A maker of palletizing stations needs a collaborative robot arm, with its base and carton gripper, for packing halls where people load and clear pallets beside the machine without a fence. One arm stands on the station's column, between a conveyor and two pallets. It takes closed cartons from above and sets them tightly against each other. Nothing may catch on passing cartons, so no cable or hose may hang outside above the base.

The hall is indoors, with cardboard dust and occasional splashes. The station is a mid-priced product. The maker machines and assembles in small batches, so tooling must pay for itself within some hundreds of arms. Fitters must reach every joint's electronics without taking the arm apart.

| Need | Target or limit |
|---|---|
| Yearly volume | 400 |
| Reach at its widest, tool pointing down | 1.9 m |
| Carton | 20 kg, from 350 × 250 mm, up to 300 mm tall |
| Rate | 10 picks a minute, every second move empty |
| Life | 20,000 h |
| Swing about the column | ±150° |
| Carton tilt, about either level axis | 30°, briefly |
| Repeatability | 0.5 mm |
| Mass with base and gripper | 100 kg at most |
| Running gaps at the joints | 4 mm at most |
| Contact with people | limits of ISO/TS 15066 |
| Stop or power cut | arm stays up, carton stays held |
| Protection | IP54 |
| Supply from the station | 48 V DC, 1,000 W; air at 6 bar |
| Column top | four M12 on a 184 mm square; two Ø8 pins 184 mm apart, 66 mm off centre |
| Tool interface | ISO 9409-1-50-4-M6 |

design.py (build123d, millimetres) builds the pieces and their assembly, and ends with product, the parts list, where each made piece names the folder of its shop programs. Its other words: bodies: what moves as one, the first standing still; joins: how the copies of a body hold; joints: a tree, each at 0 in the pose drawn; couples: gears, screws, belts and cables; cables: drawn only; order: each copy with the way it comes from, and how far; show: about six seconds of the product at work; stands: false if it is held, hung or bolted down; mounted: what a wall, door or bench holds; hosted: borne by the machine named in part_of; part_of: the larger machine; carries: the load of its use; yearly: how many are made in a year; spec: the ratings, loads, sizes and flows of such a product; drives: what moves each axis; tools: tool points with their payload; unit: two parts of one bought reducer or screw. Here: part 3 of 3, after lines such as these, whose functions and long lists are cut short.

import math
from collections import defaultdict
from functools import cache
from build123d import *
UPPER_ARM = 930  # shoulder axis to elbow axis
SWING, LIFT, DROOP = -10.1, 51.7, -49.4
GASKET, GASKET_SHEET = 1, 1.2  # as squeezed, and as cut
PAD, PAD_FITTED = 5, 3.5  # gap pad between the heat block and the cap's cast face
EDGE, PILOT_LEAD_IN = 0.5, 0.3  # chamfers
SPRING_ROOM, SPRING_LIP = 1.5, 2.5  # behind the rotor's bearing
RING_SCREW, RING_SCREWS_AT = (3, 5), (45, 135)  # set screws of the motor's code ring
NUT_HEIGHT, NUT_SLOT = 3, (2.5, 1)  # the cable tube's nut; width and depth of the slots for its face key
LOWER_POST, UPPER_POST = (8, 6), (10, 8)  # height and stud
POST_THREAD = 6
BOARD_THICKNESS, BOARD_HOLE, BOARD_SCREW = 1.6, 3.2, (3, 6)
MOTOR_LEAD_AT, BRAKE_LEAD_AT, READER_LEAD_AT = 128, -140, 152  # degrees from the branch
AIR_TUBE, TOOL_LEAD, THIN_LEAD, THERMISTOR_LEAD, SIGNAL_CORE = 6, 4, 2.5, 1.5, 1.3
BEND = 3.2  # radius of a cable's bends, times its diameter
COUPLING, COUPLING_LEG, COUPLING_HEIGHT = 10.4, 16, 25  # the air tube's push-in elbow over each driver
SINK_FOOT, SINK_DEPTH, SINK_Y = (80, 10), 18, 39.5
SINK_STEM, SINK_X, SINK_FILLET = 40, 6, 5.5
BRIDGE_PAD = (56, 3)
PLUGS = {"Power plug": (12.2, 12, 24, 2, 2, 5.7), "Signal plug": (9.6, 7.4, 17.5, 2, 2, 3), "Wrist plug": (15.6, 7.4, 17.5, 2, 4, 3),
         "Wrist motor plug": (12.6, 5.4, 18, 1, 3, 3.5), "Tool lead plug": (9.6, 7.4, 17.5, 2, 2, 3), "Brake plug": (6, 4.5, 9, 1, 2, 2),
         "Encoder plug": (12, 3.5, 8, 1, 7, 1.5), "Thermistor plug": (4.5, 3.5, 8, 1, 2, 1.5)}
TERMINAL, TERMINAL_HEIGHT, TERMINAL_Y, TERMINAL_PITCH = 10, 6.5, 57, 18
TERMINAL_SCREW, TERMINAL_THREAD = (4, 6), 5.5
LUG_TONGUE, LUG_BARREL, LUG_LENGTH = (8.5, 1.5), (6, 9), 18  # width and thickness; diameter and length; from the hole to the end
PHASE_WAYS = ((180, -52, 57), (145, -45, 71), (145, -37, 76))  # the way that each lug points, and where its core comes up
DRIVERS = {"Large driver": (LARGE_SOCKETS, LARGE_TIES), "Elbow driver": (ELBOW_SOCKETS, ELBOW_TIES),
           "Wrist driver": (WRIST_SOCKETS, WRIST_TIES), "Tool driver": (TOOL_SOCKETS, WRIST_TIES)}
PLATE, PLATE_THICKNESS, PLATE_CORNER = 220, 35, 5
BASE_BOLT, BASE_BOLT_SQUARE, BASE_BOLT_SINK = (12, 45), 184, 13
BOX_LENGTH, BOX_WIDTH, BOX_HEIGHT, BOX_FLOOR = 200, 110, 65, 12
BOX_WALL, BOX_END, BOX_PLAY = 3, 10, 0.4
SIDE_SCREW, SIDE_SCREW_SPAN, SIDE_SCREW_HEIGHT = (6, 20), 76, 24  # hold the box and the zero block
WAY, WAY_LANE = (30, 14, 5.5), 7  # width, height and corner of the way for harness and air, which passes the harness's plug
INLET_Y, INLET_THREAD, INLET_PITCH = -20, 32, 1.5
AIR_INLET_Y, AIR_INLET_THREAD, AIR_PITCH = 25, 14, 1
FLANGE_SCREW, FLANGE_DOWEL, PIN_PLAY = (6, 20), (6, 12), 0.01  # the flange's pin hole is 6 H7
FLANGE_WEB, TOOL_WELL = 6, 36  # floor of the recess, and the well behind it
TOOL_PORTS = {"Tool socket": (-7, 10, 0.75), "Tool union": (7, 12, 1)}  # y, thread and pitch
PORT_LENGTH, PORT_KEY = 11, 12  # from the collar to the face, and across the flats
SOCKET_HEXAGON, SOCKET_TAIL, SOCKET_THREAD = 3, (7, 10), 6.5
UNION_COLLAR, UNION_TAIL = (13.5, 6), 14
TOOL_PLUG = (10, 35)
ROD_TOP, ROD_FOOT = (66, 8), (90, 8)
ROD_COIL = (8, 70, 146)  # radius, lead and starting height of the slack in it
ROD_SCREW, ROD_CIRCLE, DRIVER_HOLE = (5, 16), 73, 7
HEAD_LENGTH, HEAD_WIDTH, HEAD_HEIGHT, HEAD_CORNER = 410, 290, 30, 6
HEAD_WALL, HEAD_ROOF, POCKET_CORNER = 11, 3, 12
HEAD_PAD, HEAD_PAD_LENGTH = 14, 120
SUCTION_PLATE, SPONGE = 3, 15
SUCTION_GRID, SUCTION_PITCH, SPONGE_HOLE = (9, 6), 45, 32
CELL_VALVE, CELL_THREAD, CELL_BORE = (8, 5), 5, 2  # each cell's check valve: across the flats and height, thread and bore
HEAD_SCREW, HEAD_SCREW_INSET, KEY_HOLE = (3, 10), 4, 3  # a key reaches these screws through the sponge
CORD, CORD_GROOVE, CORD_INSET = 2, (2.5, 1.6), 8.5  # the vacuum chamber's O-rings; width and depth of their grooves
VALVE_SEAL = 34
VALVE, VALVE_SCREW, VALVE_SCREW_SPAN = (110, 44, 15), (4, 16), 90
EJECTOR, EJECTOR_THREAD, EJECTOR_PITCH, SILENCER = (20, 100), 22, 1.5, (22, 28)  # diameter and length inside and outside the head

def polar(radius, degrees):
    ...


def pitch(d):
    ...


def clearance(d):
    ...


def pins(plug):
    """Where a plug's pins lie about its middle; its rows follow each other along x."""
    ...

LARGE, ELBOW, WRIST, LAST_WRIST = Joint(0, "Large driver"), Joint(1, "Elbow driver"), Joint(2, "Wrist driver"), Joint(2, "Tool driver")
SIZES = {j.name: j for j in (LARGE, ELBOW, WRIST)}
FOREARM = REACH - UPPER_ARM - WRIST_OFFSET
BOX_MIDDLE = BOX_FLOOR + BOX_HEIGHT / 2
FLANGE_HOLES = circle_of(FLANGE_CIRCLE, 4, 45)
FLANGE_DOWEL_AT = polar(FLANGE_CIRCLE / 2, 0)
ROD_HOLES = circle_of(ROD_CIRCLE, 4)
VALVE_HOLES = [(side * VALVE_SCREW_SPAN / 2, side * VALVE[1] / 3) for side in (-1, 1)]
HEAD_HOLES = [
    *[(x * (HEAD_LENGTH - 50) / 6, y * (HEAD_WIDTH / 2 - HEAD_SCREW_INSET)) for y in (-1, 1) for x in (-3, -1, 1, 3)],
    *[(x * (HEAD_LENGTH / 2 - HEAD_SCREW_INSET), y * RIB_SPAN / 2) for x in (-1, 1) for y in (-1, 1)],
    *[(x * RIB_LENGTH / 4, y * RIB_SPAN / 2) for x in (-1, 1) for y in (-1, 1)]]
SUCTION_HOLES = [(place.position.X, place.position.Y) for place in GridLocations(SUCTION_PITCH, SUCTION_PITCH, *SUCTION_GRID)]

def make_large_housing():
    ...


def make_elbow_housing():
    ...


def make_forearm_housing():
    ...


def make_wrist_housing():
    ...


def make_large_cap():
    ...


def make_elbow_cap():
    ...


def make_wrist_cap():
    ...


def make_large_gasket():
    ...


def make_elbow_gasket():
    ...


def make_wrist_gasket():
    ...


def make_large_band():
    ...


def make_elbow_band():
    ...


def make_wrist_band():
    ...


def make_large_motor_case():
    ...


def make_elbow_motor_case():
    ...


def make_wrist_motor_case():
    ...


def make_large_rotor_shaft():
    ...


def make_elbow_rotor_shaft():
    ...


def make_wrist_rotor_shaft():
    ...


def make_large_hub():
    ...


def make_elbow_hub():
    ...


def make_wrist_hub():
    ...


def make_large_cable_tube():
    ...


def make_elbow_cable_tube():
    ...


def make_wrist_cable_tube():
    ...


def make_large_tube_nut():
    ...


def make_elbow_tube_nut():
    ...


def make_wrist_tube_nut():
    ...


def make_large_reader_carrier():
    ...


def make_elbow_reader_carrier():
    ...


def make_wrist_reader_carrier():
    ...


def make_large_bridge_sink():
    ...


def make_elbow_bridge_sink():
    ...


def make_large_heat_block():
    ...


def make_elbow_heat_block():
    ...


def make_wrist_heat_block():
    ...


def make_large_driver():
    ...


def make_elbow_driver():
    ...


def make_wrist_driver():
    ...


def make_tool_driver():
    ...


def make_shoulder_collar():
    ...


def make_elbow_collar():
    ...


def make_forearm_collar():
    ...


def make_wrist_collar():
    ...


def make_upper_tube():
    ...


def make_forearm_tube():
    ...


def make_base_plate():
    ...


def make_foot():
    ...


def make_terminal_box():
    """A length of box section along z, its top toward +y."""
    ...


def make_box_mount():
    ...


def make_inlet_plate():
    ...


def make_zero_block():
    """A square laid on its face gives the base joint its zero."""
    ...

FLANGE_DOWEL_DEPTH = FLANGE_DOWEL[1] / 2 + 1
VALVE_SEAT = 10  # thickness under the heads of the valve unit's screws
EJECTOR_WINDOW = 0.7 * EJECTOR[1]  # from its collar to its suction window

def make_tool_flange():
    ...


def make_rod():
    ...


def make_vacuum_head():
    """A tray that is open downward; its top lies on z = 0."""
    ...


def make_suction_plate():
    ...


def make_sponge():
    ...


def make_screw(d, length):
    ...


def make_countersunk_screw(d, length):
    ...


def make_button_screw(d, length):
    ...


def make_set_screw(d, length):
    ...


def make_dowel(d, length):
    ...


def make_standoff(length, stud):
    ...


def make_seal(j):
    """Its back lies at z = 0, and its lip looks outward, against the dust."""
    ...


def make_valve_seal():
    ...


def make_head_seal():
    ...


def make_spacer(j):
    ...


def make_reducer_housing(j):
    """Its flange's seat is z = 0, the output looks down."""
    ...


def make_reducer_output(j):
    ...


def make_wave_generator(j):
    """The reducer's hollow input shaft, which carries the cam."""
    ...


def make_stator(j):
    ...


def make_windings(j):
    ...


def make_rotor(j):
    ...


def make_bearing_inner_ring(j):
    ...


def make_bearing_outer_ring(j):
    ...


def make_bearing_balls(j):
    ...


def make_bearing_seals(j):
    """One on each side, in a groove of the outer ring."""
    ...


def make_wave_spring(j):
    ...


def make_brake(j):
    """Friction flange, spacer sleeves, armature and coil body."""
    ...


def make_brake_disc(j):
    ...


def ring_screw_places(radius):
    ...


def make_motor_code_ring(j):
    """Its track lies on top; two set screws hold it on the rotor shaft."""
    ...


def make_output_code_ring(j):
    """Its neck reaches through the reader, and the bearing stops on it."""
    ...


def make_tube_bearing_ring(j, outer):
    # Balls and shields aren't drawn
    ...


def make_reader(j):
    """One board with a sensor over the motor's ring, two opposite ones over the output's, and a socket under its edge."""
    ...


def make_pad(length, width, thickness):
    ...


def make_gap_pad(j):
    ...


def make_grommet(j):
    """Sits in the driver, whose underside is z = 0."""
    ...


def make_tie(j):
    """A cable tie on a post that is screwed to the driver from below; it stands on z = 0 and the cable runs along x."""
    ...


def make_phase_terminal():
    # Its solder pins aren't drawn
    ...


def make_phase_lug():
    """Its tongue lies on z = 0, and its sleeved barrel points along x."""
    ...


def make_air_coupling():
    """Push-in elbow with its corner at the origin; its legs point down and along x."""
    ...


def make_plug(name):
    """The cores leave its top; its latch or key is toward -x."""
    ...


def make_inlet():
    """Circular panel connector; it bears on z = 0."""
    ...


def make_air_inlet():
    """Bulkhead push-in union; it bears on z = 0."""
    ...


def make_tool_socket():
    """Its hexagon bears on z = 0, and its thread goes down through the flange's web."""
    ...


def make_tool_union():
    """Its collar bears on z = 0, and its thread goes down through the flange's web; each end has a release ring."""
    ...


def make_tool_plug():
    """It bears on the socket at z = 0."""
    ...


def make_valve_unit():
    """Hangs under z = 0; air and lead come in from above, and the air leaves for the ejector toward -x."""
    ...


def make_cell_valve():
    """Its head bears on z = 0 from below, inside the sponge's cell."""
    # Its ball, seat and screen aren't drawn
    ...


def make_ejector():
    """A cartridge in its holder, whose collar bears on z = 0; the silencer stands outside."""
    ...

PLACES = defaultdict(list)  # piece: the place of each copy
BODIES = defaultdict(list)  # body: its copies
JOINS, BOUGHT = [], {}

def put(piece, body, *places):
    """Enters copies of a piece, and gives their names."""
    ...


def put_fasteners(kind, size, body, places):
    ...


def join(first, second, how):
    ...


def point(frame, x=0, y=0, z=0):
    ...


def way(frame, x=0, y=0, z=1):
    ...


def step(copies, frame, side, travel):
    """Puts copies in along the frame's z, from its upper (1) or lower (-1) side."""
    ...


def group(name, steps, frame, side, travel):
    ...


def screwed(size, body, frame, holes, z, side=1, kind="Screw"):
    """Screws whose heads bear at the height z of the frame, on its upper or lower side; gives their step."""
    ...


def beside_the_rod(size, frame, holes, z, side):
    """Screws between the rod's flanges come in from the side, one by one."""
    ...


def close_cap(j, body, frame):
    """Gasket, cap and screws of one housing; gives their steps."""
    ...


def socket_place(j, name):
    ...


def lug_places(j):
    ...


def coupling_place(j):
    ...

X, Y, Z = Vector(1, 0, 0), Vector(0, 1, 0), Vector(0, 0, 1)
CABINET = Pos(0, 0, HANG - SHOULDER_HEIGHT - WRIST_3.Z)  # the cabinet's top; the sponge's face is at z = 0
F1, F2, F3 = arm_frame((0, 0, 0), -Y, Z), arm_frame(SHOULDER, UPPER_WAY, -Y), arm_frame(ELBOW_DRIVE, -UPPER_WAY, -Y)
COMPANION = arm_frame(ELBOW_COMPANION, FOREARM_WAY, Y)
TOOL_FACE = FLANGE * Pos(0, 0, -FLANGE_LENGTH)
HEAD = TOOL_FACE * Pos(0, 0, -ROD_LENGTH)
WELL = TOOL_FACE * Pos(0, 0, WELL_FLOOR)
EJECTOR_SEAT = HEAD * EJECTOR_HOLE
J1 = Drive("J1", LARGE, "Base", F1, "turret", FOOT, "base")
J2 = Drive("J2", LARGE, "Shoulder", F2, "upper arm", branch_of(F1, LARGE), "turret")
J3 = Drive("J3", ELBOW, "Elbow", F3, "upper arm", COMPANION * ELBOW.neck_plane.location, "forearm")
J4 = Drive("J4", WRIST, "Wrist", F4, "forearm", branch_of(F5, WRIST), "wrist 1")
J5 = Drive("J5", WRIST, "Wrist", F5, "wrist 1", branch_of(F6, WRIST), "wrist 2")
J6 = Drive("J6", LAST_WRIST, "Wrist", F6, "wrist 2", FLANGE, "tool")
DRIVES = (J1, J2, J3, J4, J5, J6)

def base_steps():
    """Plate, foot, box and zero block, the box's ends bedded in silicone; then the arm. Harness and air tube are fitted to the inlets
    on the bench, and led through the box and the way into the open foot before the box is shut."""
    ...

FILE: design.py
def tool_steps():
    """The tool's plug and the rod, then the head. Lead and air tube have slack in the rod, so that they are plugged before it is screwed on."""
    plug = put("Tool plug", "tool", WELL * Pos(0, TOOL_PORTS["Tool socket"][0], -PORT_LENGTH) * Rot(180, 0, 0))
    rod = put("Rod", "tool", HEAD)
    dowel = put_fasteners("Dowel", FLANGE_DOWEL, "tool", [TOOL_FACE * Pos(*FLANGE_DOWEL_AT, FLANGE_DOWEL_DEPTH - FLANGE_DOWEL[1] - 2)])
    under = -HEAD_HEIGHT - SUCTION_PLATE
    tray, plate, sponge = put("Vacuum head", "tool", HEAD), put("Suction plate", "tool", HEAD * Pos(0, 0, under)), put("Sponge", "tool", HEAD * Pos(0, 0, under - SPONGE))
    join(dowel, rod, "press"), join(sponge, plate, "glue")
    seals = [put(piece, "tool", HEAD * Pos(0, 0, CORD_GROOVE[1] - CORD / 2 - face)) for piece, face in (("Valve seal", HEAD_PAD), ("Head seal", HEAD_HEIGHT))]
    head = [{"put": tray}, *[step(seal, HEAD, -1, 25) for seal in seals], step(put("Valve unit", "tool", HEAD * Pos(0, 0, -HEAD_PAD)), HEAD, -1, 30),
            screwed(VALVE_SCREW, "tool", HEAD, VALVE_HOLES, -HEAD_PAD - VALVE_SEAT, -1), step(put("Ejector", "tool", EJECTOR_SEAT), EJECTOR_SEAT, 1, EJECTOR[1] + 5),
            step(plate, HEAD, -1, 10), screwed(HEAD_SCREW, "tool", HEAD, HEAD_HOLES, under, -1, "Countersunk screw"),
            step(put("Cell valve", "tool", *[HEAD * Pos(x, y, under) for x, y in SUCTION_HOLES]), HEAD, -1, 10), step(sponge, HEAD, -1, 10)]
    return [step(plug, HEAD, -1, 20), *group("rod", [{"put": rod}, step(dowel, HEAD, 1, 15)], HEAD, -1, TOOL_PLUG[1] + 5),
            *beside_the_rod(FLANGE_SCREW, TOOL_FACE, FLANGE_HOLES, -ROD_TOP[1], -1),
            *group("head", head, HEAD, -1, 15), *beside_the_rod(ROD_SCREW, HEAD, ROD_HOLES, ROD_FOOT[1], 1)]


# Every screw and nut goes in with medium threadlocker. The air tube is in seven lengths, one beside each harness. While a split is
#   still open, the harness and then its tube are fed through the straight cable tube and the branch, up to the open ends of the two
#   housings; there they are drawn up as the split closes. Then the harness is plugged and tied, and the tubes are coupled.
ORDER = [*base_steps(), *[s for d in DRIVES for s in (d.coupling(), *close_cap(d.j, d.on, d.frame))],
         *close_cap(ELBOW, "forearm", COMPANION), *tool_steps()]


# ---------------------------------------------------------------- the ways of the cables

def via(body, frame, at, heading):
    return [body, point(frame, *at), way(frame, *heading)]


def backward(points):
    return [[body, at, [-v for v in heading]] for body, at, heading in reversed(points)]


def plug_end(d, name, x=0, y=0):
    """A cable's end in a plug, heading up out of it."""
    return via(d.on, d.frame * socket_place(d.j, name), (x, y, PLUGS[d.j.sockets[name][0]][2]), (0, 0, 1))


def harness_at(j, side):
    """The joint size whose harness lies on that side of a driver: "shaft" or "branch"."""
    return SIZES[j.tie_sizes[side][0]]


def tie_place(j, side):
    """The middle of a tie's strap. The harness's sleeve ends in it, so that no twist reaches the plugs."""
    return j.ties[side] * Pos(0, 0, j.parts_z + harness_at(j, side).tie_height)


def cores(d, side):
    """The loose cores between a tie and the tops of its plugs; those of the further row lie uppermost."""
    j, size, tie = d.j, harness_at(d.j, side), tie_place(d.j, side)
    ends = [(name, x, y) for name in j.sockets if name.startswith(side) for x, y in pins(j.sockets[name][0])]
    ends.sort(key=lambda end: point(tie.inverse() * socket_place(j, end[0]), *end[1:])[1])
    for k, (name, x, y) in enumerate(ends):
        plug = j.sockets[name][0]
        drive = plug == "Power plug" or abs(y) > PLUGS[plug][5]
        across, up = (k // 2 + 0.5 - len(ends) / 4) * size.harness / 4.5, -math.copysign(size.drive_core / 2, x)
        yield {"d": size.drive_core if drive else SIGNAL_CORE, "finish": ("red plastic" if y < 0 else "black plastic") if drive else "white plastic",
               "through": [plug_end(d, name, x, y), via(d.on, d.frame * tie, (0, across, up), (1, 0, 0))]}


def lane(j, air):
    return j.lane if air else -j.lane


def up_the_shaft(d, air):
    """From the hub through the cable tube to the tie or the coupling. The cable twists inside the tube as the joint turns."""
    j, y, tie = d.j, lane(d.j, air), tie_place(d.j, "shaft").position
    mouth = d.output * Rot(0, 0, 180 if d in (J2, J4, J5) else 0)  # these sit in a branch, and take its lanes
    turn = (d.frame.inverse() * mouth).orientation.Z
    end = [via(d.on, d.frame * coupling_place(j), (0, 0, -COUPLING_LEG), (0, 0, 1))] if air else [
        via(d.on, d.frame, (0, y, tie.Z + tie.Y - y), (0, 0, 1)), via(d.on, d.frame, tie, (0, -1, 0))]
    return [via(d.drives, mouth, (0, y, -j.hub_drop), (0, 0, 1)), via(d.on, d.frame * Rot(0, 0, turn / 2), (0, y, j.input_z), (0, 0, 1)), *end]


def down_the_branch(d, air):
    """From the tie or the coupling, down beside the motor case and into the branch."""
    j, y, diameter = d.j, lane(d.j, air), AIR_TUBE if air else d.j.harness
    start, radius = (coupling_place(j) * Pos(COUPLING_LEG, 0) if air else tie_place(j, "branch")).position, BEND * diameter
    x = max((j.case_diameter + diameter) / 2 + 2.5, start.X + radius)
    level = [((x - radius, y, start.Z), (1, 0, 0))] if air else []
    points = [(start, (1, 0, 0)), *level, ((x, start.Y, start.Z - (radius if air else x - start.X)), (0, 0, -1)),
              ((x, y, radius), (0, 0, -1)), ((x + radius, y, 0), (1, 0, 0))]
    return [via(d.on, d.frame, *p) for p in points]


def along_tube(body, frame, length, air):
    return [via(body, frame, (length / 2, 0, 8 if air else -8), (1, 0, 0))]


def stretches(air):
    """The seven stretches from the inlet to the tool flange; each ends in a driver's tie or in its air coupling."""
    y, inlet_y, radius = WAY_LANE if air else -WAY_LANE, AIR_INLET_Y if air else INLET_Y, 1.5 * BEND * (AIR_TUBE if air else LARGE.harness)
    shaft = {d: up_the_shaft(d, air) for d in DRIVES}
    branch = {d: down_the_branch(d, air) for d in DRIVES}
    inlet = [via("base", CABINET, (BOX_END - PLATE / 2 - BOX_LENGTH, inlet_y, BOX_MIDDLE), (1, 0, 0)),
             via("base", CABINET, (-PLATE / 2 - 2 * BOX_END, y, SIDE_SCREW_HEIGHT), (1, 0, 0)), via("base", CABINET, (-radius, y, SIDE_SCREW_HEIGHT), (1, 0, 0)),
             via("base", CABINET, (0, lane(LARGE, air), SIDE_SCREW_HEIGHT + radius), (0, 0, 1))]
    elbow = [via("forearm", COMPANION, (0, -lane(ELBOW, air), -50), (0, 0, 1)), via("forearm", COMPANION, (50, -lane(ELBOW, air), 0), (1, 0, 0))]
    flange = [via("tool", WELL, (0, TOOL_PORTS["Tool union" if air else "Tool socket"][0], UNION_TAIL if air else SOCKET_TAIL[1]), (0, 0, -1))]
    return [inlet + shaft[J1], branch[J1] + shaft[J2], branch[J2] + along_tube("upper arm", F2, UPPER_ARM, air) + backward(branch[J3]),
            backward(shaft[J3]) + elbow + along_tube("forearm", COMPANION, FOREARM, air) + backward(branch[J4]),
            backward(shaft[J4]) + backward(branch[J5]), backward(shaft[J5]) + backward(branch[J6]), backward(shaft[J6]) + flange]


def down_the_rod(port, start):
    """From the tool flange to the valve unit. Lead and air tube wind round each other, which gives them slack."""
    (radius, lead, top), y = ROD_COIL, TOOL_PORTS[port][0]
    turns = [(math.copysign(90, y) + 45 + 90 * k, top - k * lead / 4) for k in range(8)]
    coil = [via("tool", HEAD, (*polar(radius, angle), z), (*polar(2 * math.pi * radius, angle + 90), -lead)) for angle, z in turns]
    return [via("tool", WELL, (0, y, -start), (0, 0, -1)), *coil, via("tool", HEAD, (0, math.copysign(AIR_TUBE, y), 4 - HEAD_PAD), (0, 0, -1))]


def arch(d, name, diameter, rise, pin=(0, 0), higher=0):
    """Up at a place beside the driver, over, and down into a plug's top."""
    end = (socket_place(d.j, name) * Pos(*pin, PLUGS[d.j.sockets[name][0]][2])).position
    start, radius = Vector(*rise, end.Z), BEND * diameter + higher
    over = (end - start).normalized()
    points = [(start, Z), (start + (over + Z) * radius, over), (end + (Z - over) * radius, over)]
    return [*[via(d.on, d.frame, *p) for p in points], *backward([plug_end(d, name, *pin)])]


def out_of_the_slot(d, place):
    """From the end turns in one bend to the brake's side; four cores lie side by side in the slot."""
    j, frame, y = d.j, d.frame * Rot(0, 0, MOTOR_LEAD_AT), (1.5 - place) * (d.j.phase_core + 0.5)
    start, beside, radius = j.stator[0] / 2 - j.winding[1] - j.phase_core / 2, (j.brake[0] + j.phase_core + 1) / 2, BEND * j.phase_core
    lean = math.acos(1 - (beside - start) / radius)
    return [via(d.on, frame, (start, y, j.lead_z), (math.sin(lean), 0, math.cos(lean))),
            via(d.on, frame, (beside, y, j.lead_z + radius * math.sin(lean)), (0, 0, 1))]


def past_the_driver(j, place):
    return point(Rot(0, 0, MOTOR_LEAD_AT), j.board[0] / 2 + 4, (1.5 - place) * (j.phase_core + 0.5))[:2]


def phases(d):
    """The motor's three cores, to their lugs or to the wrist's plug."""
    j, radius, height = d.j, BEND * d.j.phase_core, LUG_BARREL[0] / 2 + 0.2
    if not j.terminals:
        return [out_of_the_slot(d, 3 - k) + arch(d, "motor", j.phase_core, past_the_driver(j, 3 - k), pin, k * (j.phase_core + 0.5))
                for k, pin in enumerate(pins(j.sockets["motor"][0]))]
    z = j.parts_z + TERMINAL_HEIGHT + height
    return [[*out_of_the_slot(d, place), via(d.on, d.frame, (x, y, z - radius), (0, 0, 1)), via(d.on, d.frame, (x + radius, y, z), (1, 0, 0)),
             via(d.on, d.frame * lug, (LUG_LENGTH, 0, height), (-1, 0, 0))] for place, (lug, (_, x, y)) in enumerate(zip(lug_places(j), PHASE_WAYS), 1)]


def thin_lead(d, name, angle, start, z, clear):
    """Radially out of the brake or the reader, in one bend upward, past the driver at that radius or more, and into its plug."""
    frame, radius = d.frame * Rot(0, 0, angle), max(BEND * THIN_LEAD, clear - start)
    return [via(d.on, frame, (start, 0, z), (1, 0, 0)), via(d.on, frame, (start + radius, 0, z + radius), (0, 0, 1)),
            *arch(d, name, THIN_LEAD, polar(start + radius, angle))]


def leads(d):
    j = d.j
    brake = thin_lead(d, "brake", BRAKE_LEAD_AT, j.brake[0] / 2, j.post_z - 4, j.board[0] / 2 + THIN_LEAD)
    reader = thin_lead(d, "encoder", READER_LEAD_AT, j.reader_radius - 1, j.reader_z - 1.5, (j.board[1] / 2 + THIN_LEAD) / -polar(1, READER_LEAD_AT)[0])
    thermistor = out_of_the_slot(d, 0) + arch(d, "thermistor", THERMISTOR_LEAD, past_the_driver(j, 0))
    return [*[{"d": j.phase_core, "finish": "orange plastic", "through": points} for points in phases(d)],
            *[{"d": diameter, "finish": "grey plastic", "through": points}
              for diameter, points in ((THERMISTOR_LEAD, thermistor), (THIN_LEAD, brake), (THIN_LEAD, reader))],
            *cores(d, "shaft"), *cores(d, "branch")]


HARNESSES = (LARGE.harness, LARGE.harness, ELBOW.harness, WRIST.harness, WRIST.harness, WRIST.harness, TOOL_LEAD)
CABLES = [
    *[{"d": diameter, "finish": "black rubber", "through": points} for diameter, points in zip(HARNESSES, stretches(False))],
    *[cable for d in DRIVES for cable in leads(d)],
    {"d": TOOL_LEAD, "finish": "black rubber", "through": down_the_rod("Tool socket", PORT_LENGTH + TOOL_PLUG[1])},
    *[{"d": AIR_TUBE, "finish": "blue plastic", "through": points} for points in (
        *stretches(True), down_the_rod("Tool union", PORT_LENGTH),
        [via("tool", HEAD, (-VALVE[0] / 2, 0, -HEAD_PAD - VALVE[2] / 2), (-1, 0, 0)), via("tool", EJECTOR_SEAT, (0, 0, -EJECTOR[1]), (0, 0, 1))])]]


def copies(piece, shape):
    return [place * shape for place in PLACES[piece]]


if __name__ == "__main__":
    assembly = Compound(children=[
        *copies("Large housing", make_large_housing()),  # Large housing
        *copies("Base reducer", make_reducer_housing(LARGE)),  # Base reducer
        *copies("Base reducer output", make_reducer_output(LARGE)),  # Base reducer output
        *copies("Base wave generator", make_wave_generator(LARGE)),  # Base wave generator
        *copies("Large rotor shaft", make_large_rotor_shaft()),  # Large rotor shaft
        *copies("Large rotor", make_rotor(LARGE)),  # Large rotor
        *copies("Large bearing inner ring", make_bearing_inner_ring(LARGE)),  # Large bearing inner ring
        *copies("Large bearing outer ring", make_bearing_outer_ring(LARGE)),  # Large bearing outer ring
        *copies("Large bearing balls", make_bearing_balls(LARGE)),  # Large bearing balls
        *copies("Large bearing seals", make_bearing_seals(LARGE)),  # Large bearing seals
        *copies("Large wave spring", make_wave_spring(LARGE)),  # Large wave spring
        *copies("Large motor case", make_large_motor_case()),  # Large motor case
        *copies("Large stator", make_stator(LARGE)),  # Large stator
        *copies("Large windings", make_windings(LARGE)),  # Large windings
        *copies("Large brake", make_brake(LARGE)),  # Large brake
        *copies("Large brake disc", make_brake_disc(LARGE)),  # Large brake disc
        *copies("Large hub", make_large_hub()),  # Large hub
        *copies("Large cable tube", make_large_cable_tube()),  # Large cable tube
        *copies("Large tube nut", make_large_tube_nut()),  # Large tube nut
        *copies("Large seal", make_seal(LARGE)),  # Large seal

        *copies("Large motor code ring", make_motor_code_ring(LARGE)),  # Large motor code ring
        *copies("Large output code ring", make_output_code_ring(LARGE)),  # Large output code ring
        *copies("Lower standoff", make_standoff(*LOWER_POST)),  # Lower standoff
        *copies("Upper standoff", make_standoff(*UPPER_POST)),  # Upper standoff
        *copies("Large driver", make_large_driver()),  # Large driver
        *copies("Power plug", make_plug("Power plug")),  # Power plug
        *copies("Signal plug", make_plug("Signal plug")),  # Signal plug
        *copies("Phase terminal", make_phase_terminal()),  # Phase terminal
        *copies("Phase lug", make_phase_lug()),  # Phase lug
        *copies("Brake plug", make_plug("Brake plug")),  # Brake plug
        *copies("Encoder plug", make_plug("Encoder plug")),  # Encoder plug
        *copies("Thermistor plug", make_plug("Thermistor plug")),  # Thermistor plug
        *copies("Large grommet", make_grommet(LARGE)),  # Large grommet
        *copies("Large tie", make_tie(LARGE)),  # Large tie
        *copies("Large bridge sink", make_large_bridge_sink()),  # Large bridge sink
        *copies("Bridge pad", make_pad(BRIDGE_PAD[0], SINK_DEPTH, BRIDGE_PAD[1])),  # Bridge pad
        *copies("Sink pad", make_pad(SINK_STEM, SINK_DEPTH, PAD)),  # Sink pad
        *copies("Large heat block", make_large_heat_block()),  # Large heat block
        *copies("Large gap pad", make_gap_pad(LARGE)),  # Large gap pad
        *copies("Large encoder reader", make_reader(LARGE)),  # Large encoder reader
        *copies("Large reader carrier", make_large_reader_carrier()),  # Large reader carrier
        *copies("Large tube bearing inner ring", make_tube_bearing_ring(LARGE, False)),  # Large tube bearing inner ring
        *copies("Large tube bearing outer ring", make_tube_bearing_ring(LARGE, True)),  # Large tube bearing outer ring
        *copies("Shoulder reducer", make_reducer_housing(LARGE)),  # Shoulder reducer
        *copies("Shoulder reducer output", make_reducer_output(LARGE)),  # Shoulder reducer output
        *copies("Shoulder wave generator", make_wave_generator(LARGE)),  # Shoulder wave generator
        *copies("Elbow housing", make_elbow_housing()),  # Elbow housing
        *copies("Elbow reducer", make_reducer_housing(ELBOW)),  # Elbow reducer
        *copies("Elbow reducer output", make_reducer_output(ELBOW)),  # Elbow reducer output
        *copies("Elbow wave generator", make_wave_generator(ELBOW)),  # Elbow wave generator
        *copies("Elbow rotor shaft", make_elbow_rotor_shaft()),  # Elbow rotor shaft
        *copies("Elbow rotor", make_rotor(ELBOW)),  # Elbow rotor
        *copies("Elbow bearing inner ring", make_bearing_inner_ring(ELBOW)),  # Elbow bearing inner ring
        *copies("Elbow bearing outer ring", make_bearing_outer_ring(ELBOW)),  # Elbow bearing outer ring
        *copies("Elbow bearing balls", make_bearing_balls(ELBOW)),  # Elbow bearing balls
        *copies("Elbow bearing seals", make_bearing_seals(ELBOW)),  # Elbow bearing seals
        *copies("Elbow wave spring", make_wave_spring(ELBOW)),  # Elbow wave spring
        *copies("Elbow motor case", make_elbow_motor_case()),  # Elbow motor case
        *copies("Elbow stator", make_stator(ELBOW)),  # Elbow stator
        *copies("Elbow windings", make_windings(ELBOW)),  # Elbow windings
        *copies("Elbow brake", make_brake(ELBOW)),  # Elbow brake
        *copies("Elbow brake disc", make_brake_disc(ELBOW)),  # Elbow brake disc
        *copies("Elbow hub", make_elbow_hub()),  # Elbow hub
        *copies("Elbow cable tube", make_elbow_cable_tube()),  # Elbow cable tube
        *copies("Elbow tube nut", make_elbow_tube_nut()),  # Elbow tube nut
        *copies("Elbow seal", make_seal(ELBOW)),  # Elbow seal
        *copies("Elbow motor code ring", make_motor_code_ring(ELBOW)),  # Elbow motor code ring
        *copies("Elbow output code ring", make_output_code_ring(ELBOW)),  # Elbow output code ring
        *copies("Elbow driver", make_elbow_driver()),  # Elbow driver
        *copies("Elbow tie", make_tie(ELBOW)),  # Elbow tie
        *copies("Elbow heat block", make_elbow_heat_block()),  # Elbow heat block
        *copies("Elbow bridge sink", make_elbow_bridge_sink()),  # Elbow bridge sink
        *copies("Elbow gap pad", make_gap_pad(ELBOW)),  # Elbow gap pad
        *copies("Elbow encoder reader", make_reader(ELBOW)),  # Elbow encoder reader
        *copies("Elbow reader carrier", make_elbow_reader_carrier()),  # Elbow reader carrier
        *copies("Elbow tube bearing inner ring", make_tube_bearing_ring(ELBOW, False)),  # Elbow tube bearing inner ring
        *copies("Elbow tube bearing outer ring", make_tube_bearing_ring(ELBOW, True)),  # Elbow tube bearing outer ring
        *copies("Wrist housing", make_wrist_housing()),  # Wrist housing
        *copies("Wrist reducer", make_reducer_housing(WRIST)),  # Wrist reducer
        *copies("Wrist reducer output", make_reducer_output(WRIST)),  # Wrist reducer output
        *copies("Wrist wave generator", make_wave_generator(WRIST)),  # Wrist wave generator
        *copies("Wrist rotor shaft", make_wrist_rotor_shaft()),  # Wrist rotor shaft
        *copies("Wrist rotor", make_rotor(WRIST)),  # Wrist rotor
        *copies("Wrist bearing inner ring", make_bearing_inner_ring(WRIST)),  # Wrist bearing inner ring
        *copies("Wrist bearing outer ring", make_bearing_outer_ring(WRIST)),  # Wrist bearing outer ring
        *copies("Wrist bearing balls", make_bearing_balls(WRIST)),  # Wrist bearing balls
        *copies("Wrist bearing seals", make_bearing_seals(WRIST)),  # Wrist bearing seals
        *copies("Wrist wave spring", make_wave_spring(WRIST)),  # Wrist wave spring
        *copies("Wrist motor case", make_wrist_motor_case()),  # Wrist motor case
        *copies("Wrist stator", make_stator(WRIST)),  # Wrist stator
        *copies("Wrist windings", make_windings(WRIST)),  # Wrist windings
        *copies("Wrist brake", make_brake(WRIST)),  # Wrist brake
        *copies("Wrist brake disc", make_brake_disc(WRIST)),  # Wrist brake disc
        *copies("Wrist hub", make_wrist_hub()),  # Wrist hub
        *copies("Wrist cable tube", make_wrist_cable_tube()),  # Wrist cable tube
        *copies("Wrist tube nut", make_wrist_tube_nut()),  # Wrist tube nut
        *copies("Wrist seal", make_seal(WRIST)),  # Wrist seal
        *copies("Wrist motor code ring", make_motor_code_ring(WRIST)),  # Wrist motor code ring
        *copies("Wrist output code ring", make_output_code_ring(WRIST)),  # Wrist output code ring
        *copies("Wrist driver", make_wrist_driver()),  # Wrist driver
        *copies("Tool driver", make_tool_driver()),  # Tool driver
        *copies("Wrist plug", make_plug("Wrist plug")),  # Wrist plug
        *copies("Wrist motor plug", make_plug("Wrist motor plug")),  # Wrist motor plug
        *copies("Tool lead plug", make_plug("Tool lead plug")),  # Tool lead plug
        *copies("Wrist grommet", make_grommet(WRIST)),  # Wrist grommet
        *copies("Wrist tie", make_tie(WRIST)),  # Wrist tie
        *copies("Wrist heat block", make_wrist_heat_block()),  # Wrist heat block
        *copies("Wrist gap pad", make_gap_pad(WRIST)),  # Wrist gap pad
        *copies("Wrist encoder reader", make_reader(WRIST)),  # Wrist encoder reader
        *copies("Wrist reader carrier", make_wrist_reader_carrier()),  # Wrist reader carrier
        *copies("Wrist tube bearing inner ring", make_tube_bearing_ring(WRIST, False)),  # Wrist tube bearing inner ring
        *copies("Wrist tube bearing outer ring", make_tube_bearing_ring(WRIST, True)),  # Wrist tube bearing outer ring
        *copies("Base plate", make_base_plate()),  # Base plate
        *copies("Foot", make_foot()),  # Foot
        *copies("Large band", make_large_band()),  # Large band
        *copies("Shoulder collar", make_shoulder_collar()),  # Shoulder collar
        *copies("Elbow collar", make_elbow_collar()),  # Elbow collar
        *copies("Upper tube", make_upper_tube()),  # Upper tube
        *copies("Elbow band", make_elbow_band()),  # Elbow band
        *copies("Forearm housing", make_forearm_housing()),  # Forearm housing
        *copies("Forearm collar", make_forearm_collar()),  # Forearm collar
        *copies("Wrist collar", make_wrist_collar()),  # Wrist collar
        *copies("Forearm tube", make_forearm_tube()),  # Forearm tube
        *copies("Wrist band", make_wrist_band()),  # Wrist band
        *copies("Tool flange", make_tool_flange()),  # Tool flange
        *copies("Tool socket", make_tool_socket()),  # Tool socket
        *copies("Tool union", make_tool_union()),  # Tool union
        *copies("Foot band", make_large_band()),  # Foot band
        *copies("Inlet", make_inlet()),  # Inlet
        *copies("Air inlet", make_air_inlet()),  # Air inlet
        *copies("Air coupling", make_air_coupling()),  # Air coupling
        *copies("Box mount", make_box_mount()),  # Box mount
        *copies("Terminal box", make_terminal_box()),  # Terminal box
        *copies("Inlet plate", make_inlet_plate()),  # Inlet plate
        *copies("Zero block", make_zero_block()),  # Zero block
        *copies("Large spacer", make_spacer(LARGE)),  # Large spacer
        *copies("Large gasket", make_large_gasket()),  # Large gasket
        *copies("Large cap", make_large_cap()),  # Large cap
        *copies("Elbow gasket", make_elbow_gasket()),  # Elbow gasket
        *copies("Elbow cap", make_elbow_cap()),  # Elbow cap
        *copies("Wrist spacer", make_spacer(WRIST)),  # Wrist spacer
        *copies("Wrist gasket", make_wrist_gasket()),  # Wrist gasket
        *copies("Wrist cap", make_wrist_cap()),  # Wrist cap
        *copies("Tool plug", make_tool_plug()),  # Tool plug
        *copies("Rod", make_rod()),  # Rod
        *copies("Vacuum head", make_vacuum_head()),  # Vacuum head
        *copies("Suction plate", make_suction_plate()),  # Suction plate
        *copies("Cell valve", make_cell_valve()),  # Cell valve
        *copies("Sponge", make_sponge()),  # Sponge
        *copies("Valve seal", make_valve_seal()),  # Valve seal
        *copies("Head seal", make_head_seal()),  # Head seal
        *copies("Valve unit", make_valve_unit()),  # Valve unit
        *copies("Ejector", make_ejector()),  # Ejector
        *copies("Button screw M5x16", make_button_screw(5, 16)),  # Button screw M5x16
        *copies("Button screw M6x20", make_button_screw(6, 20)),  # Button screw M6x20
        *copies("Countersunk screw M3x10", make_countersunk_screw(3, 10)),  # Countersunk screw M3x10
        *copies("Countersunk screw M4x10", make_countersunk_screw(4, 10)),  # Countersunk screw M4x10
        *copies("Countersunk screw M4x12", make_countersunk_screw(4, 12)),  # Countersunk screw M4x12
        *copies("Countersunk screw M5x16", make_countersunk_screw(5, 16)),  # Countersunk screw M5x16
        *copies("Dowel 4x12", make_dowel(4, 12)),  # Dowel 4x12
        *copies("Dowel 5x16", make_dowel(5, 16)),  # Dowel 5x16
        *copies("Dowel 6x12", make_dowel(6, 12)),  # Dowel 6x12
        *copies("Dowel 6x16", make_dowel(6, 16)),  # Dowel 6x16
        *copies("Dowel 6x20", make_dowel(6, 20)),  # Dowel 6x20
        *copies("Screw M3x6", make_screw(3, 6)),  # Screw M3x6
        *copies("Screw M3x8", make_screw(3, 8)),  # Screw M3x8
        *copies("Screw M3x16", make_screw(3, 16)),  # Screw M3x16
        *copies("Screw M3x20", make_screw(3, 20)),  # Screw M3x20
        *copies("Screw M3x25", make_screw(3, 25)),  # Screw M3x25
        *copies("Screw M4x6", make_screw(4, 6)),  # Screw M4x6
        *copies("Screw M4x10", make_screw(4, 10)),  # Screw M4x10
        *copies("Screw M4x12", make_screw(4, 12)),  # Screw M4x12
        *copies("Screw M4x16", make_screw(4, 16)),  # Screw M4x16
        *copies("Screw M4x20", make_screw(4, 20)),  # Screw M4x20
        *copies("Screw M4x30", make_screw(4, 30)),  # Screw M4x30
        *copies("Screw M5x35", make_screw(5, 35)),  # Screw M5x35
        *copies("Screw M6x20", make_screw(6, 20)),  # Screw M6x20
        *copies("Screw M6x30", make_screw(6, 30)),  # Screw M6x30
        *copies("Screw M6x35", make_screw(6, 35)),  # Screw M6x35
        *copies("Screw M8x25", make_screw(8, 25)),  # Screw M8x25
        *copies("Screw M12x45", make_screw(12, 45)),  # Screw M12x45
        *copies("Set screw M3x5", make_set_screw(3, 5)),  # Set screw M3x5
    ])


def made(finish, material, *pieces):
    return {piece: {"folder": piece.lower().replace(" ", "_"), "material": material, "finish": finish} for piece in pieces}


def sized(*pieces):
    return [f"{j.name} {piece}" for piece in pieces for j in SIZES.values()]


def bought(name, material, finish, grams, **more):
    return {"bought": name, "material": material, "finish": finish, "grams": grams, **more}


def threads(d, holes, start, end, male=False, fine=None):
    return [{"male": male, "d": d, "pitch": fine or pitch(d), "from": [x, y, start], "to": [x, y, end]} for x, y in holes]


def tube_pieces(j):
    """The cable tube and its nut, with the thread between them."""
    tube, nut, d, low = f"{j.name} cable tube", f"{j.name} tube nut", j.tube_bearing[0], j.nut_z - j.split_z
    pieces = made("aluminium", "aluminium 6061-T6", tube) | made("brass", "brass C360", nut)
    pieces[tube]["threads"] = threads(d, [(0, 0)], low - j.nut_pitch, low + NUT_HEIGHT + EDGE, male=True, fine=j.nut_pitch)
    pieces[nut]["threads"] = threads(d, [(0, 0)], 0, NUT_HEIGHT, fine=j.nut_pitch)
    return pieces


def reducer_pieces(gear, j, size, ratio, rated, grams):
    """A closed, greased unit with its crossed roller output bearing and lip seals; the high-torque series bears 1.3 times the standard one."""
    name = f"strain wave reducer, hollow unit {size}, high-torque series, {ratio} to 1, {rated} N m, bore {j.gear_shaft[1]}, with crossed roller bearing"
    face, end = -j.gear_output[1], j.input_z - j.gear_z
    return {f"{gear} reducer": bought(name, "alloy steel", "grey steel", grams[0]),
            f"{gear} reducer output": bought(name, "bearing steel", "bright steel", grams[1],
                                             threads=threads(j.output_screw[0], j.output_holes, face, face + j.output_thread)),
            f"{gear} wave generator": bought(name, "alloy steel", "bright steel", grams[2],
                                             threads=threads(j.input_screw[0], j.input_holes, end, end - j.input_screw[1] + j.shaft_web - 0.5))}


def gap_pad(length, width, thickness):
    return bought(f"thermal gap pad {length} x {width} x {thickness}, 5 W/mK", "silicone", "light blue silicone", round(length * width * thickness * 0.003))


def unit_pieces(j, motor, motor_grams, bearing_grams, brake, brake_grams, tube_bearing_grams):
    motor = f"frameless torque motor {j.stator[0]} x {j.stator[2]}, bore {j.rotor_bore}, fast 48 V winding, {motor}, with thermistor"
    bearing = "thin section bearing {} x {} x {}, radial, C3, sealed on both sides (2RZ), greased for life".format(*j.bearing)
    tube_bearing = "thin section bearing {} x {} x {}, shielded".format(*j.tube_bearing)
    brake = f"spring-applied hollow-shaft brake {brake}, {j.brake[0]} x {j.brake[1]}"
    encoder = f"dual magnetic encoder {j.motor_ring} / {j.output_ring}, 5 V, motor ring 17 bit, output ring absolute 19 bit, slip-on rings"
    ring_threads = [{"male": False, "d": RING_SCREW[0], "pitch": pitch(RING_SCREW[0]), "from": point(place, z=j.motor_ring / 2), "to": point(place, z=j.ring_seat / 2)}
                    for place in ring_screw_places(0)]
    pieces = {
        "stator": bought(motor, "laminated silicon steel", "steel", motor_grams[0]),
        "windings": bought(motor, "copper, potted", "copper", motor_grams[1]),
        "rotor": bought(motor, "steel ring with neodymium magnets", "nickel", motor_grams[2]),
        "bearing inner ring": bought(bearing, "bearing steel", "ground steel", bearing_grams[0]),
        "bearing outer ring": bought(bearing, "bearing steel", "ground steel", bearing_grams[1]),
        "bearing balls": bought(bearing, "steel balls in a brass cage", "brass", bearing_grams[2]),
        "bearing seals": bought(bearing, "steel sheet faced with NBR", "black", j.bearing[1] // 25),
        "wave spring": bought(f"wave spring washer for a bearing of {j.bearing[1]}, free height 3.5, {2 * j.bearing[1]} N at {SPRING_ROOM}",
                              "spring steel", "blackened steel", j.bearing[1] // 25),
        "brake": bought(brake, "mild steel S235", "zinc steel", brake_grams[0], threads=threads(3, j.post_holes, j.brake[1], j.brake[1] - LOWER_POST[1] - 1)),
        "brake disc": bought(brake, "steel hub, aluminium disc with linings", "black", brake_grams[1]),
        "motor code ring": bought(encoder, "steel with a magnetic track", "blackened steel", round(0.6 * j.motor_ring), threads=ring_threads),
        "output code ring": bought(encoder, "steel with a magnetic track", "blackened steel", round(0.7 * j.output_ring)),
        "encoder reader": bought(encoder, "FR4", "green", round(0.2 * j.post_circle)),
        "tube bearing inner ring": bought(tube_bearing, "bearing steel", "ground steel", tube_bearing_grams[0]),
        "tube bearing outer ring": bought(tube_bearing, "bearing steel", "ground steel", tube_bearing_grams[1]),
        "seal": bought("rotary lip seal {} x {} x {}, without spring, greased".format(*j.seal), "rubber NBR", "black rubber", round(j.seal[0] * j.seal[2] / 40)),
        "gap pad": gap_pad(j.block_width, j.block_thickness, PAD)}
    return {f"{j.name} {piece}": entry for piece, entry in pieces.items()}


def standoff(length, stud, grams):
    return bought(f"brass board spacer M3, {length} high, with a stud of {stud}", "brass", "brass", grams,
                  threads=threads(3, [(0, 0)], 0, -stud, male=True) + threads(3, [(0, 0)], length, length - POST_THREAD))


def port_thread(name):
    _, thread, fine = TOOL_PORTS[name]
    return threads(thread, [(0, 0)], 0, -FLANGE_WEB, male=True, fine=fine)


def either_way(limit, drawn):
    """A range about the axis's zero (the arm straight and upright), counted from the angle as drawn."""
    return round(-limit - drawn, 1), round(limit - drawn, 1)


# Each axis: gear ratio, rated and peak torque (N m), speed (degrees a second), range. The elbow has 180 less self-collision:
#   at 165 the wrist meets the shoulder.
AXES = {
    J1: (100, 459, 750, 180, either_way(180, SWING)),
    J2: (160, 523, 1147, 120, either_way(180, 90 - LIFT)),
    J3: (160, 382, 600, 150, either_way(164, LIFT - DROOP)),
    J4: (160, 52, 120, 210, either_way(180, -DROOP)),
    J5: (160, 52, 120, 210, either_way(180, 0)),
    J6: (160, 52, 120, 210, either_way(180, -SWING))}
CHAIN = ("base", "turret", "upper arm", "forearm", "wrist 1", "wrist 2", "tool")
SILVER, BLACK, HARD = "#dcdedd metallic paint", "#1b1c1e anodised", "#8c8e8a anodised"
PAYLOAD = 20
BASE_BOLT_PIECE = "Screw M{}x{}".format(*BASE_BOLT)  # into the cabinet's top


def carrying(swing, lift, droop, seconds, tilt=0):
    return {"move": {"J1": swing, "J2": LIFT - lift, "J3": lift - LIFT - droop + DROOP, "J4": DROOP - droop, "J5": tilt, "J6": -swing}, "seconds": seconds}


product = {
    "name": "Palletizing collaborative robot arm, 1.9 m, 20 kg",
    "yearly": 400,
    "pieces": {
        **made(SILVER, "aluminium A356", *sized("housing", "cap"), "Forearm housing"),
        **made(SILVER, "aluminium 6061-T6", "Shoulder collar", "Elbow collar", "Forearm collar", "Wrist collar", "Tool flange"),
        **made("aluminium", "aluminium 6061-T6", *sized("motor case", "heat block", "reader carrier"),
               "Large bridge sink", "Elbow bridge sink", "Suction plate"),
        **{piece: entry for j in SIZES.values() for piece, entry in tube_pieces(j).items()},
        **made(HARD, "aluminium 6061-T6", *sized("hub")),
        **made("aluminium", "aluminium 7075-T6", *sized("rotor shaft")),
        **made("light grey rubber", "rubber EPDM", *sized("gasket", "band")),
        "Foot band": {"folder": "large_band", "material": "rubber EPDM", "finish": "black rubber"},
        **made("green", "FR4", *DRIVERS),
        **made(BLACK, "aluminium 6061-T6", "Upper tube", "Forearm tube", "Base plate", "Foot", "Box mount", "Inlet plate", "Zero block",
               "Rod", "Vacuum head"),
        **made(BLACK, "aluminium 6063-T6", "Terminal box"),
        **made("black foam", "foam", "Sponge"),
        **reducer_pieces("Base", LARGE, 45, AXES[J1][0], AXES[J1][1], (6800, 2000, 860)),
        **reducer_pieces("Shoulder", LARGE, 45, AXES[J2][0], AXES[J2][1], (6800, 2000, 860)),
        **reducer_pieces("Elbow", ELBOW, 40, AXES[J3][0], AXES[J3][1], (5240, 1540, 660)),
        **reducer_pieces("Wrist", WRIST, 20, AXES[J4][0], AXES[J4][1], (938, 276, 120)),
        **unit_pieces(LARGE, "9 N m, 0.115 N m/A, 3200 rpm", (877, 710, 603), (62, 70, 19), "12 N m, 48 V 20 W", (1250, 130), (11, 14)),
        **unit_pieces(ELBOW, "4.3 N m, 0.085 N m/A, 4000 rpm", (549, 370, 367), (30, 34, 8), "5.5 N m, 48 V 14 W", (720, 75), (7, 8)),
        **unit_pieces(WRIST, "1.25 N m, 0.06 N m/A, 5600 rpm", (161, 110, 112), (9.5, 11, 2.5), "1.2 N m, 48 V 8 W", (200, 25), (2, 2.5)),
        "Lower standoff": standoff(*LOWER_POST, 1.7),
        "Upper standoff": standoff(*UPPER_POST, 2.2),
        "Bridge pad": gap_pad(BRIDGE_PAD[0], SINK_DEPTH, BRIDGE_PAD[1]),
        "Sink pad": gap_pad(SINK_STEM, SINK_DEPTH, PAD),
        **{f"{j.name} grommet": bought(f"open grommet for a hole of {j.board[2]}, bore {j.grommet}", "rubber EPDM", "black rubber", grams)
           for j, grams in ((LARGE, 2.8), (WRIST, 1.2))},
        **{f"{j.name} tie": bought(f"screw-mount stand-off cable tie, {j.tie_height} high, tapped M3, cable {j.harness}", "PA6", "black plastic", 1.2,
                                   threads=threads(BOARD_SCREW[0], [(0, 0)], 0, POST_THREAD)) for j in SIZES.values()},
        "Power plug": bought("keyed, latching board socket with plug, 4 pins at 5.7, 26 A a pin, cores 1.3 to 4 mm2", "PA6", "black plastic", 8),
        "Signal plug": bought("keyed, latching board socket with plug, 4 pins at 3.0, 8.5 A a pin, cores 0.2 to 0.75 mm2", "PA6", "black plastic", 2),
        "Wrist plug": bought("keyed, latching board socket with plug, 8 pins at 3.0, 8.5 A a pin, cores 0.2 to 0.75 mm2", "PA6", "black plastic", 4),
        "Phase terminal": bought("solder-in screw terminal M4, 9 pins, 85 A", "brass", "tin", 5,
                                 threads=threads(TERMINAL_SCREW[0], [(0, 0)], TERMINAL_HEIGHT, TERMINAL_HEIGHT - TERMINAL_THREAD)),
        "Phase lug": bought("tubular cable lug 6 mm2, M4, with heat-shrink sleeve", "copper", "tin", 2),
        "Wrist motor plug": bought("keyed board socket with plug MR30, 3 pins at 3.5, 15 A a pin, 30 A peak", "PA6", "yellow plastic", 3),
        "Tool lead plug": bought("keyed, latching board socket with plug, 4 pins at 3.0, 8.5 A a pin", "PA6", "black plastic", 2),
        "Brake plug": bought("keyed board socket with plug, 2 pins at 2.0, 2 A", "PA6", "white plastic", 0.4),
        "Encoder plug": bought("keyed board socket with plug, 7 pins at 1.5, 1 A", "PA6", "white plastic", 0.5),
        "Thermistor plug": bought("keyed board socket with plug, 2 pins at 1.5, 1 A", "PA6", "white plastic", 0.2),
        "Inlet": bought(f"circular panel connector M{INLET_THREAD}, 48 V 45 A, earth, stop and logic lines and bus pair, IP67", "brass", "blackened steel", 120,
                        threads=threads(INLET_THREAD, [(0, 0)], 0, -BOX_END, male=True, fine=INLET_PITCH)),
        "Air inlet": bought("push-in bulkhead union M14, 6 mm tube, 10 bar", "brass", "nickel", 20,
                            threads=threads(AIR_INLET_THREAD, [(0, 0)], 0, -BOX_END, male=True, fine=AIR_PITCH)),
        "Air coupling": bought("push-in union elbow, 6 mm tube, 10 bar", "PBT", "white plastic", 3),
        "Tool socket": bought("M8 panel socket, rear-mounted, with lead, 4 pins, 24 V 3 A, IP67", "brass", "nickel", 7,
                              threads=port_thread("Tool socket") + threads(8, [(0, 0)], -PORT_LENGTH, SOCKET_THREAD - PORT_LENGTH, fine=1)),
        "Tool plug": bought("M8 cable plug, 4 pins, 24 V 3 A, IP67", "PA6", "black plastic", 8, threads=threads(8, [(0, 0)], 0, -5, male=True, fine=1)),
        "Tool union": bought("miniature push-in bulkhead union M12 with sealed thread, 6 mm tube, 10 bar", "brass", "nickel", 9, threads=port_thread("Tool union")),
        "Valve unit": bought("vacuum control unit, 24 V 3 W, 6 mm push-in: normally open supply valve, timed blow-off, vacuum switch",
                             "PA6-GF30", "blue plastic", 120),
        "Ejector": bought(f"two-stage vacuum ejector cartridge with non-return flaps, in a sealed holder M{EJECTOR_THREAD} with silencer; "
                          "uses 105 l/min at 6 bar, draws 200 l/min, 100 at 0.3 bar", "PA6-GF30", "black plastic", 55,
                          threads=threads(EJECTOR_THREAD, [(0, 0)], 0, -HEAD_WALL, male=True, fine=EJECTOR_PITCH)),
        "Cell valve": bought(f"self-closing vacuum check valve M{CELL_THREAD} with screen and sealed thread; shuts at 5.5 l/min, then leaks 0.2",
                             "aluminium", "aluminium", 1, threads=threads(CELL_THREAD, [(0, 0)], 0, SUCTION_PLATE, male=True)),
        "Valve seal": {"bought": f"ORING {VALVE_SEAL}x{CORD}"},
        "Head seal": bought(f"O-ring 414 x {CORD}, laid in its groove", "rubber NBR", "black rubber", 5),
        **{f"{j.name} spacer": bought(f"spacer washer {clearance(j.cap_screw[0])} x {j.spacer} x {GASKET}", "stainless steel 304", "bright steel", grams)
           for j, grams in ((LARGE, 0.3), (WRIST, 0.15))},
        **BOUGHT,
        BASE_BOLT_PIECE: {**BOUGHT[BASE_BOLT_PIECE], "hosted": True}},
    "bodies": {body: BODIES[body] for body in (*CHAIN, *[d.rotor_body for d in DRIVES])},
    "joins": JOINS,
    "joints": [
        *[{"name": d.axis, "type": "hinge", "on": CHAIN[k], "moves": CHAIN[k + 1], "at": point(d.output), "axis": way(d.frame), "range": AXES[d][4]}
          for k, d in enumerate(DRIVES)],
        *[{"name": d.rotor_body, "type": "hinge", "on": d.on, "moves": d.rotor_body, "at": point(d.frame, z=d.j.stack_z), "axis": way(d.frame)} for d in DRIVES]],
    "couples": [{"follows": d.rotor_body, "drive": d.axis, "ratio": AXES[d][0] * (1 if d in (J1, J2) else -1),
                 "between": d.generator + d.flexspline, "unit": True} for d in DRIVES],
    # Rated and peak are the reducers'; at J1 and J3 the driver's current limits the peak. The motors give that peak at 0.9 to 1.2 times their
    #   rated torque, at 80 % efficiency in the large reducers, 75 % at the elbow and 70 % in the wrist, and their top speed at 45 V or less.
    "drives": [{"joint": d.axis, "by": d.stator + d.rotor, "rated": rated, "peak": peak, "speed": speed, "brake": True} for d, (_, rated, peak, speed, _) in AXES.items()],
    "tools": [{"on": "Suction plate-1", "at": point(HEAD, z=-HEAD_HEIGHT - SUCTION_PLATE - SPONGE), "payload_kg": PAYLOAD}],
    # Three 48 V lines come from the cabinet through the inlet and run from driver to driver with ground and the CAN pair, as loose,
    #   torsion-rated cores in a sleeve that ends in a tie before the plugs. No mains enters the arm. The bus ends in 120 ohms on the tool driver.
    # Plugs: as far as the elbow the drive rail has a power plug (52 A), and stop, logic and CAN (0.25 mm2) a signal plug. From the elbow
    #   driver's outlet on, all eight cores share a wrist plug; so each harness has the same contacts at both ends, sized for its cores.
    # Drive rail, 20 A (45 A peak): through a slow 20 A breaker and two stop contactors; two cores a pole, 2.5 mm2 to the shoulder, 1.5 to the
    #   elbow, 0.75 beyond, where each driver has a 15 A fuse for its own bridge. The rail passes from socket to socket ahead of that fuse,
    #   so the two have one pin-out, and swapped harnesses do no harm. The cabinet's resistor takes what the motors feed back.
    # Stop line, 1.7 A, fused with 2.5 A, 0.5 mm2: through both channels of the safety relay. It alone feeds the brakes and each driver's
    #   12 V for its gates, so the stop button takes the torque off and closes the brakes whatever the controllers do or the motors feed back.
    # Logic line, 0.5 A, fused with 1 A, 0.25 mm2: never cut, and backed by the cabinet's battery. It gives 5 V, 0.2 A for the encoder and
    #   3.3 V, 0.1 A for the controller on each driver, and 24 V, 0.2 A for the tool on the last. To free a person, a key switch on the cabinet
    #   feeds the stop line from the battery while the contactors stay open, and one brake at a time is lifted, its motor shorted as a damper.
    # Motors: three orange cores from the joint's own driver. 82 A peak at J1 and J2 (59 A in a slow lift at full reach, 35 A rms in steady
    #   work) and 59 A at J3 go by 6 mm2 and lugs to terminals of 85 A. The wrist's 18 A peak (7 A steady) go by 1.5 mm2 and a plug of 30 A peak.
    # Brakes: from the stop line, by the driver's brake switch, whose voltage is read back, and a grey lead; 0.42, 0.29 and 0.17 A.
    # Encoders and winding thermistors: a grey lead each, to the driver. A second thermistor on the driver watches the bridge.
    # Tool: 24 V, 0 V, "release" and "gripped" go from the tool driver to the flange's M8 socket, and down the rod to the valve unit; the blue
    #   tube brings air at 6 bar, with a coupling under each driven joint's cap. The supply valve is open without current, so a stop or a
    #   power cut keeps the grip. The valve of each cell that no carton covers shuts. On 24 cells a tight carton is held with 960 N at
    #   0.5 bar, one of porous liner (Gurley 40 s) with 530 N, 2.7 times its weight. If the air is shut off, the cabinet's receiver of
    #   10 l behind its non-return valve runs the ejector for 10 s, and its pressure switch has the carton set down. After a burst tube
    #   the ejector's flaps hold a tight carton for 8 s, a porous one for under 1 s: nobody may stand under the load.
    "cables": CABLES,
    "order": ORDER,
    "show": [carrying(0, 68, -18, 0.9), carrying(95, 58, -8, 1.2), carrying(95, 32, -22, 0.8), carrying(0, 78, 12, 1.2, tilt=30),
             carrying(-90, 50, -5, 1.1), carrying(0, LIFT, DROOP, 1.2)],
    "carries": [{"on": ["Suction plate-1"], "newtons": round(PAYLOAD * 9.81)}],
    "stands": False,
    "part_of": "palletizing station, on whose cabinet it is bolted",
    "mounted": ["Base plate-1"],
    "spec": {"grams": 77000, "volts": 48, "watts": 1000, "ip": 54, "mates": [["Tool flange-1", "PCD 50"]],
             "loads": [{"joint": d.axis, "newton_metres": AXES[d][2]} for d in DRIVES],
             "flows": [{"of": "air", "bar": 0.6, "in": point(HEAD, 0, SUCTION_PITCH / 2, 1 - HEAD_HEIGHT - SUCTION_PLATE - SPONGE),
                        "out": point(EJECTOR_SEAT, z=-EJECTOR_WINDOW), "bore": CELL_BORE}]},
}
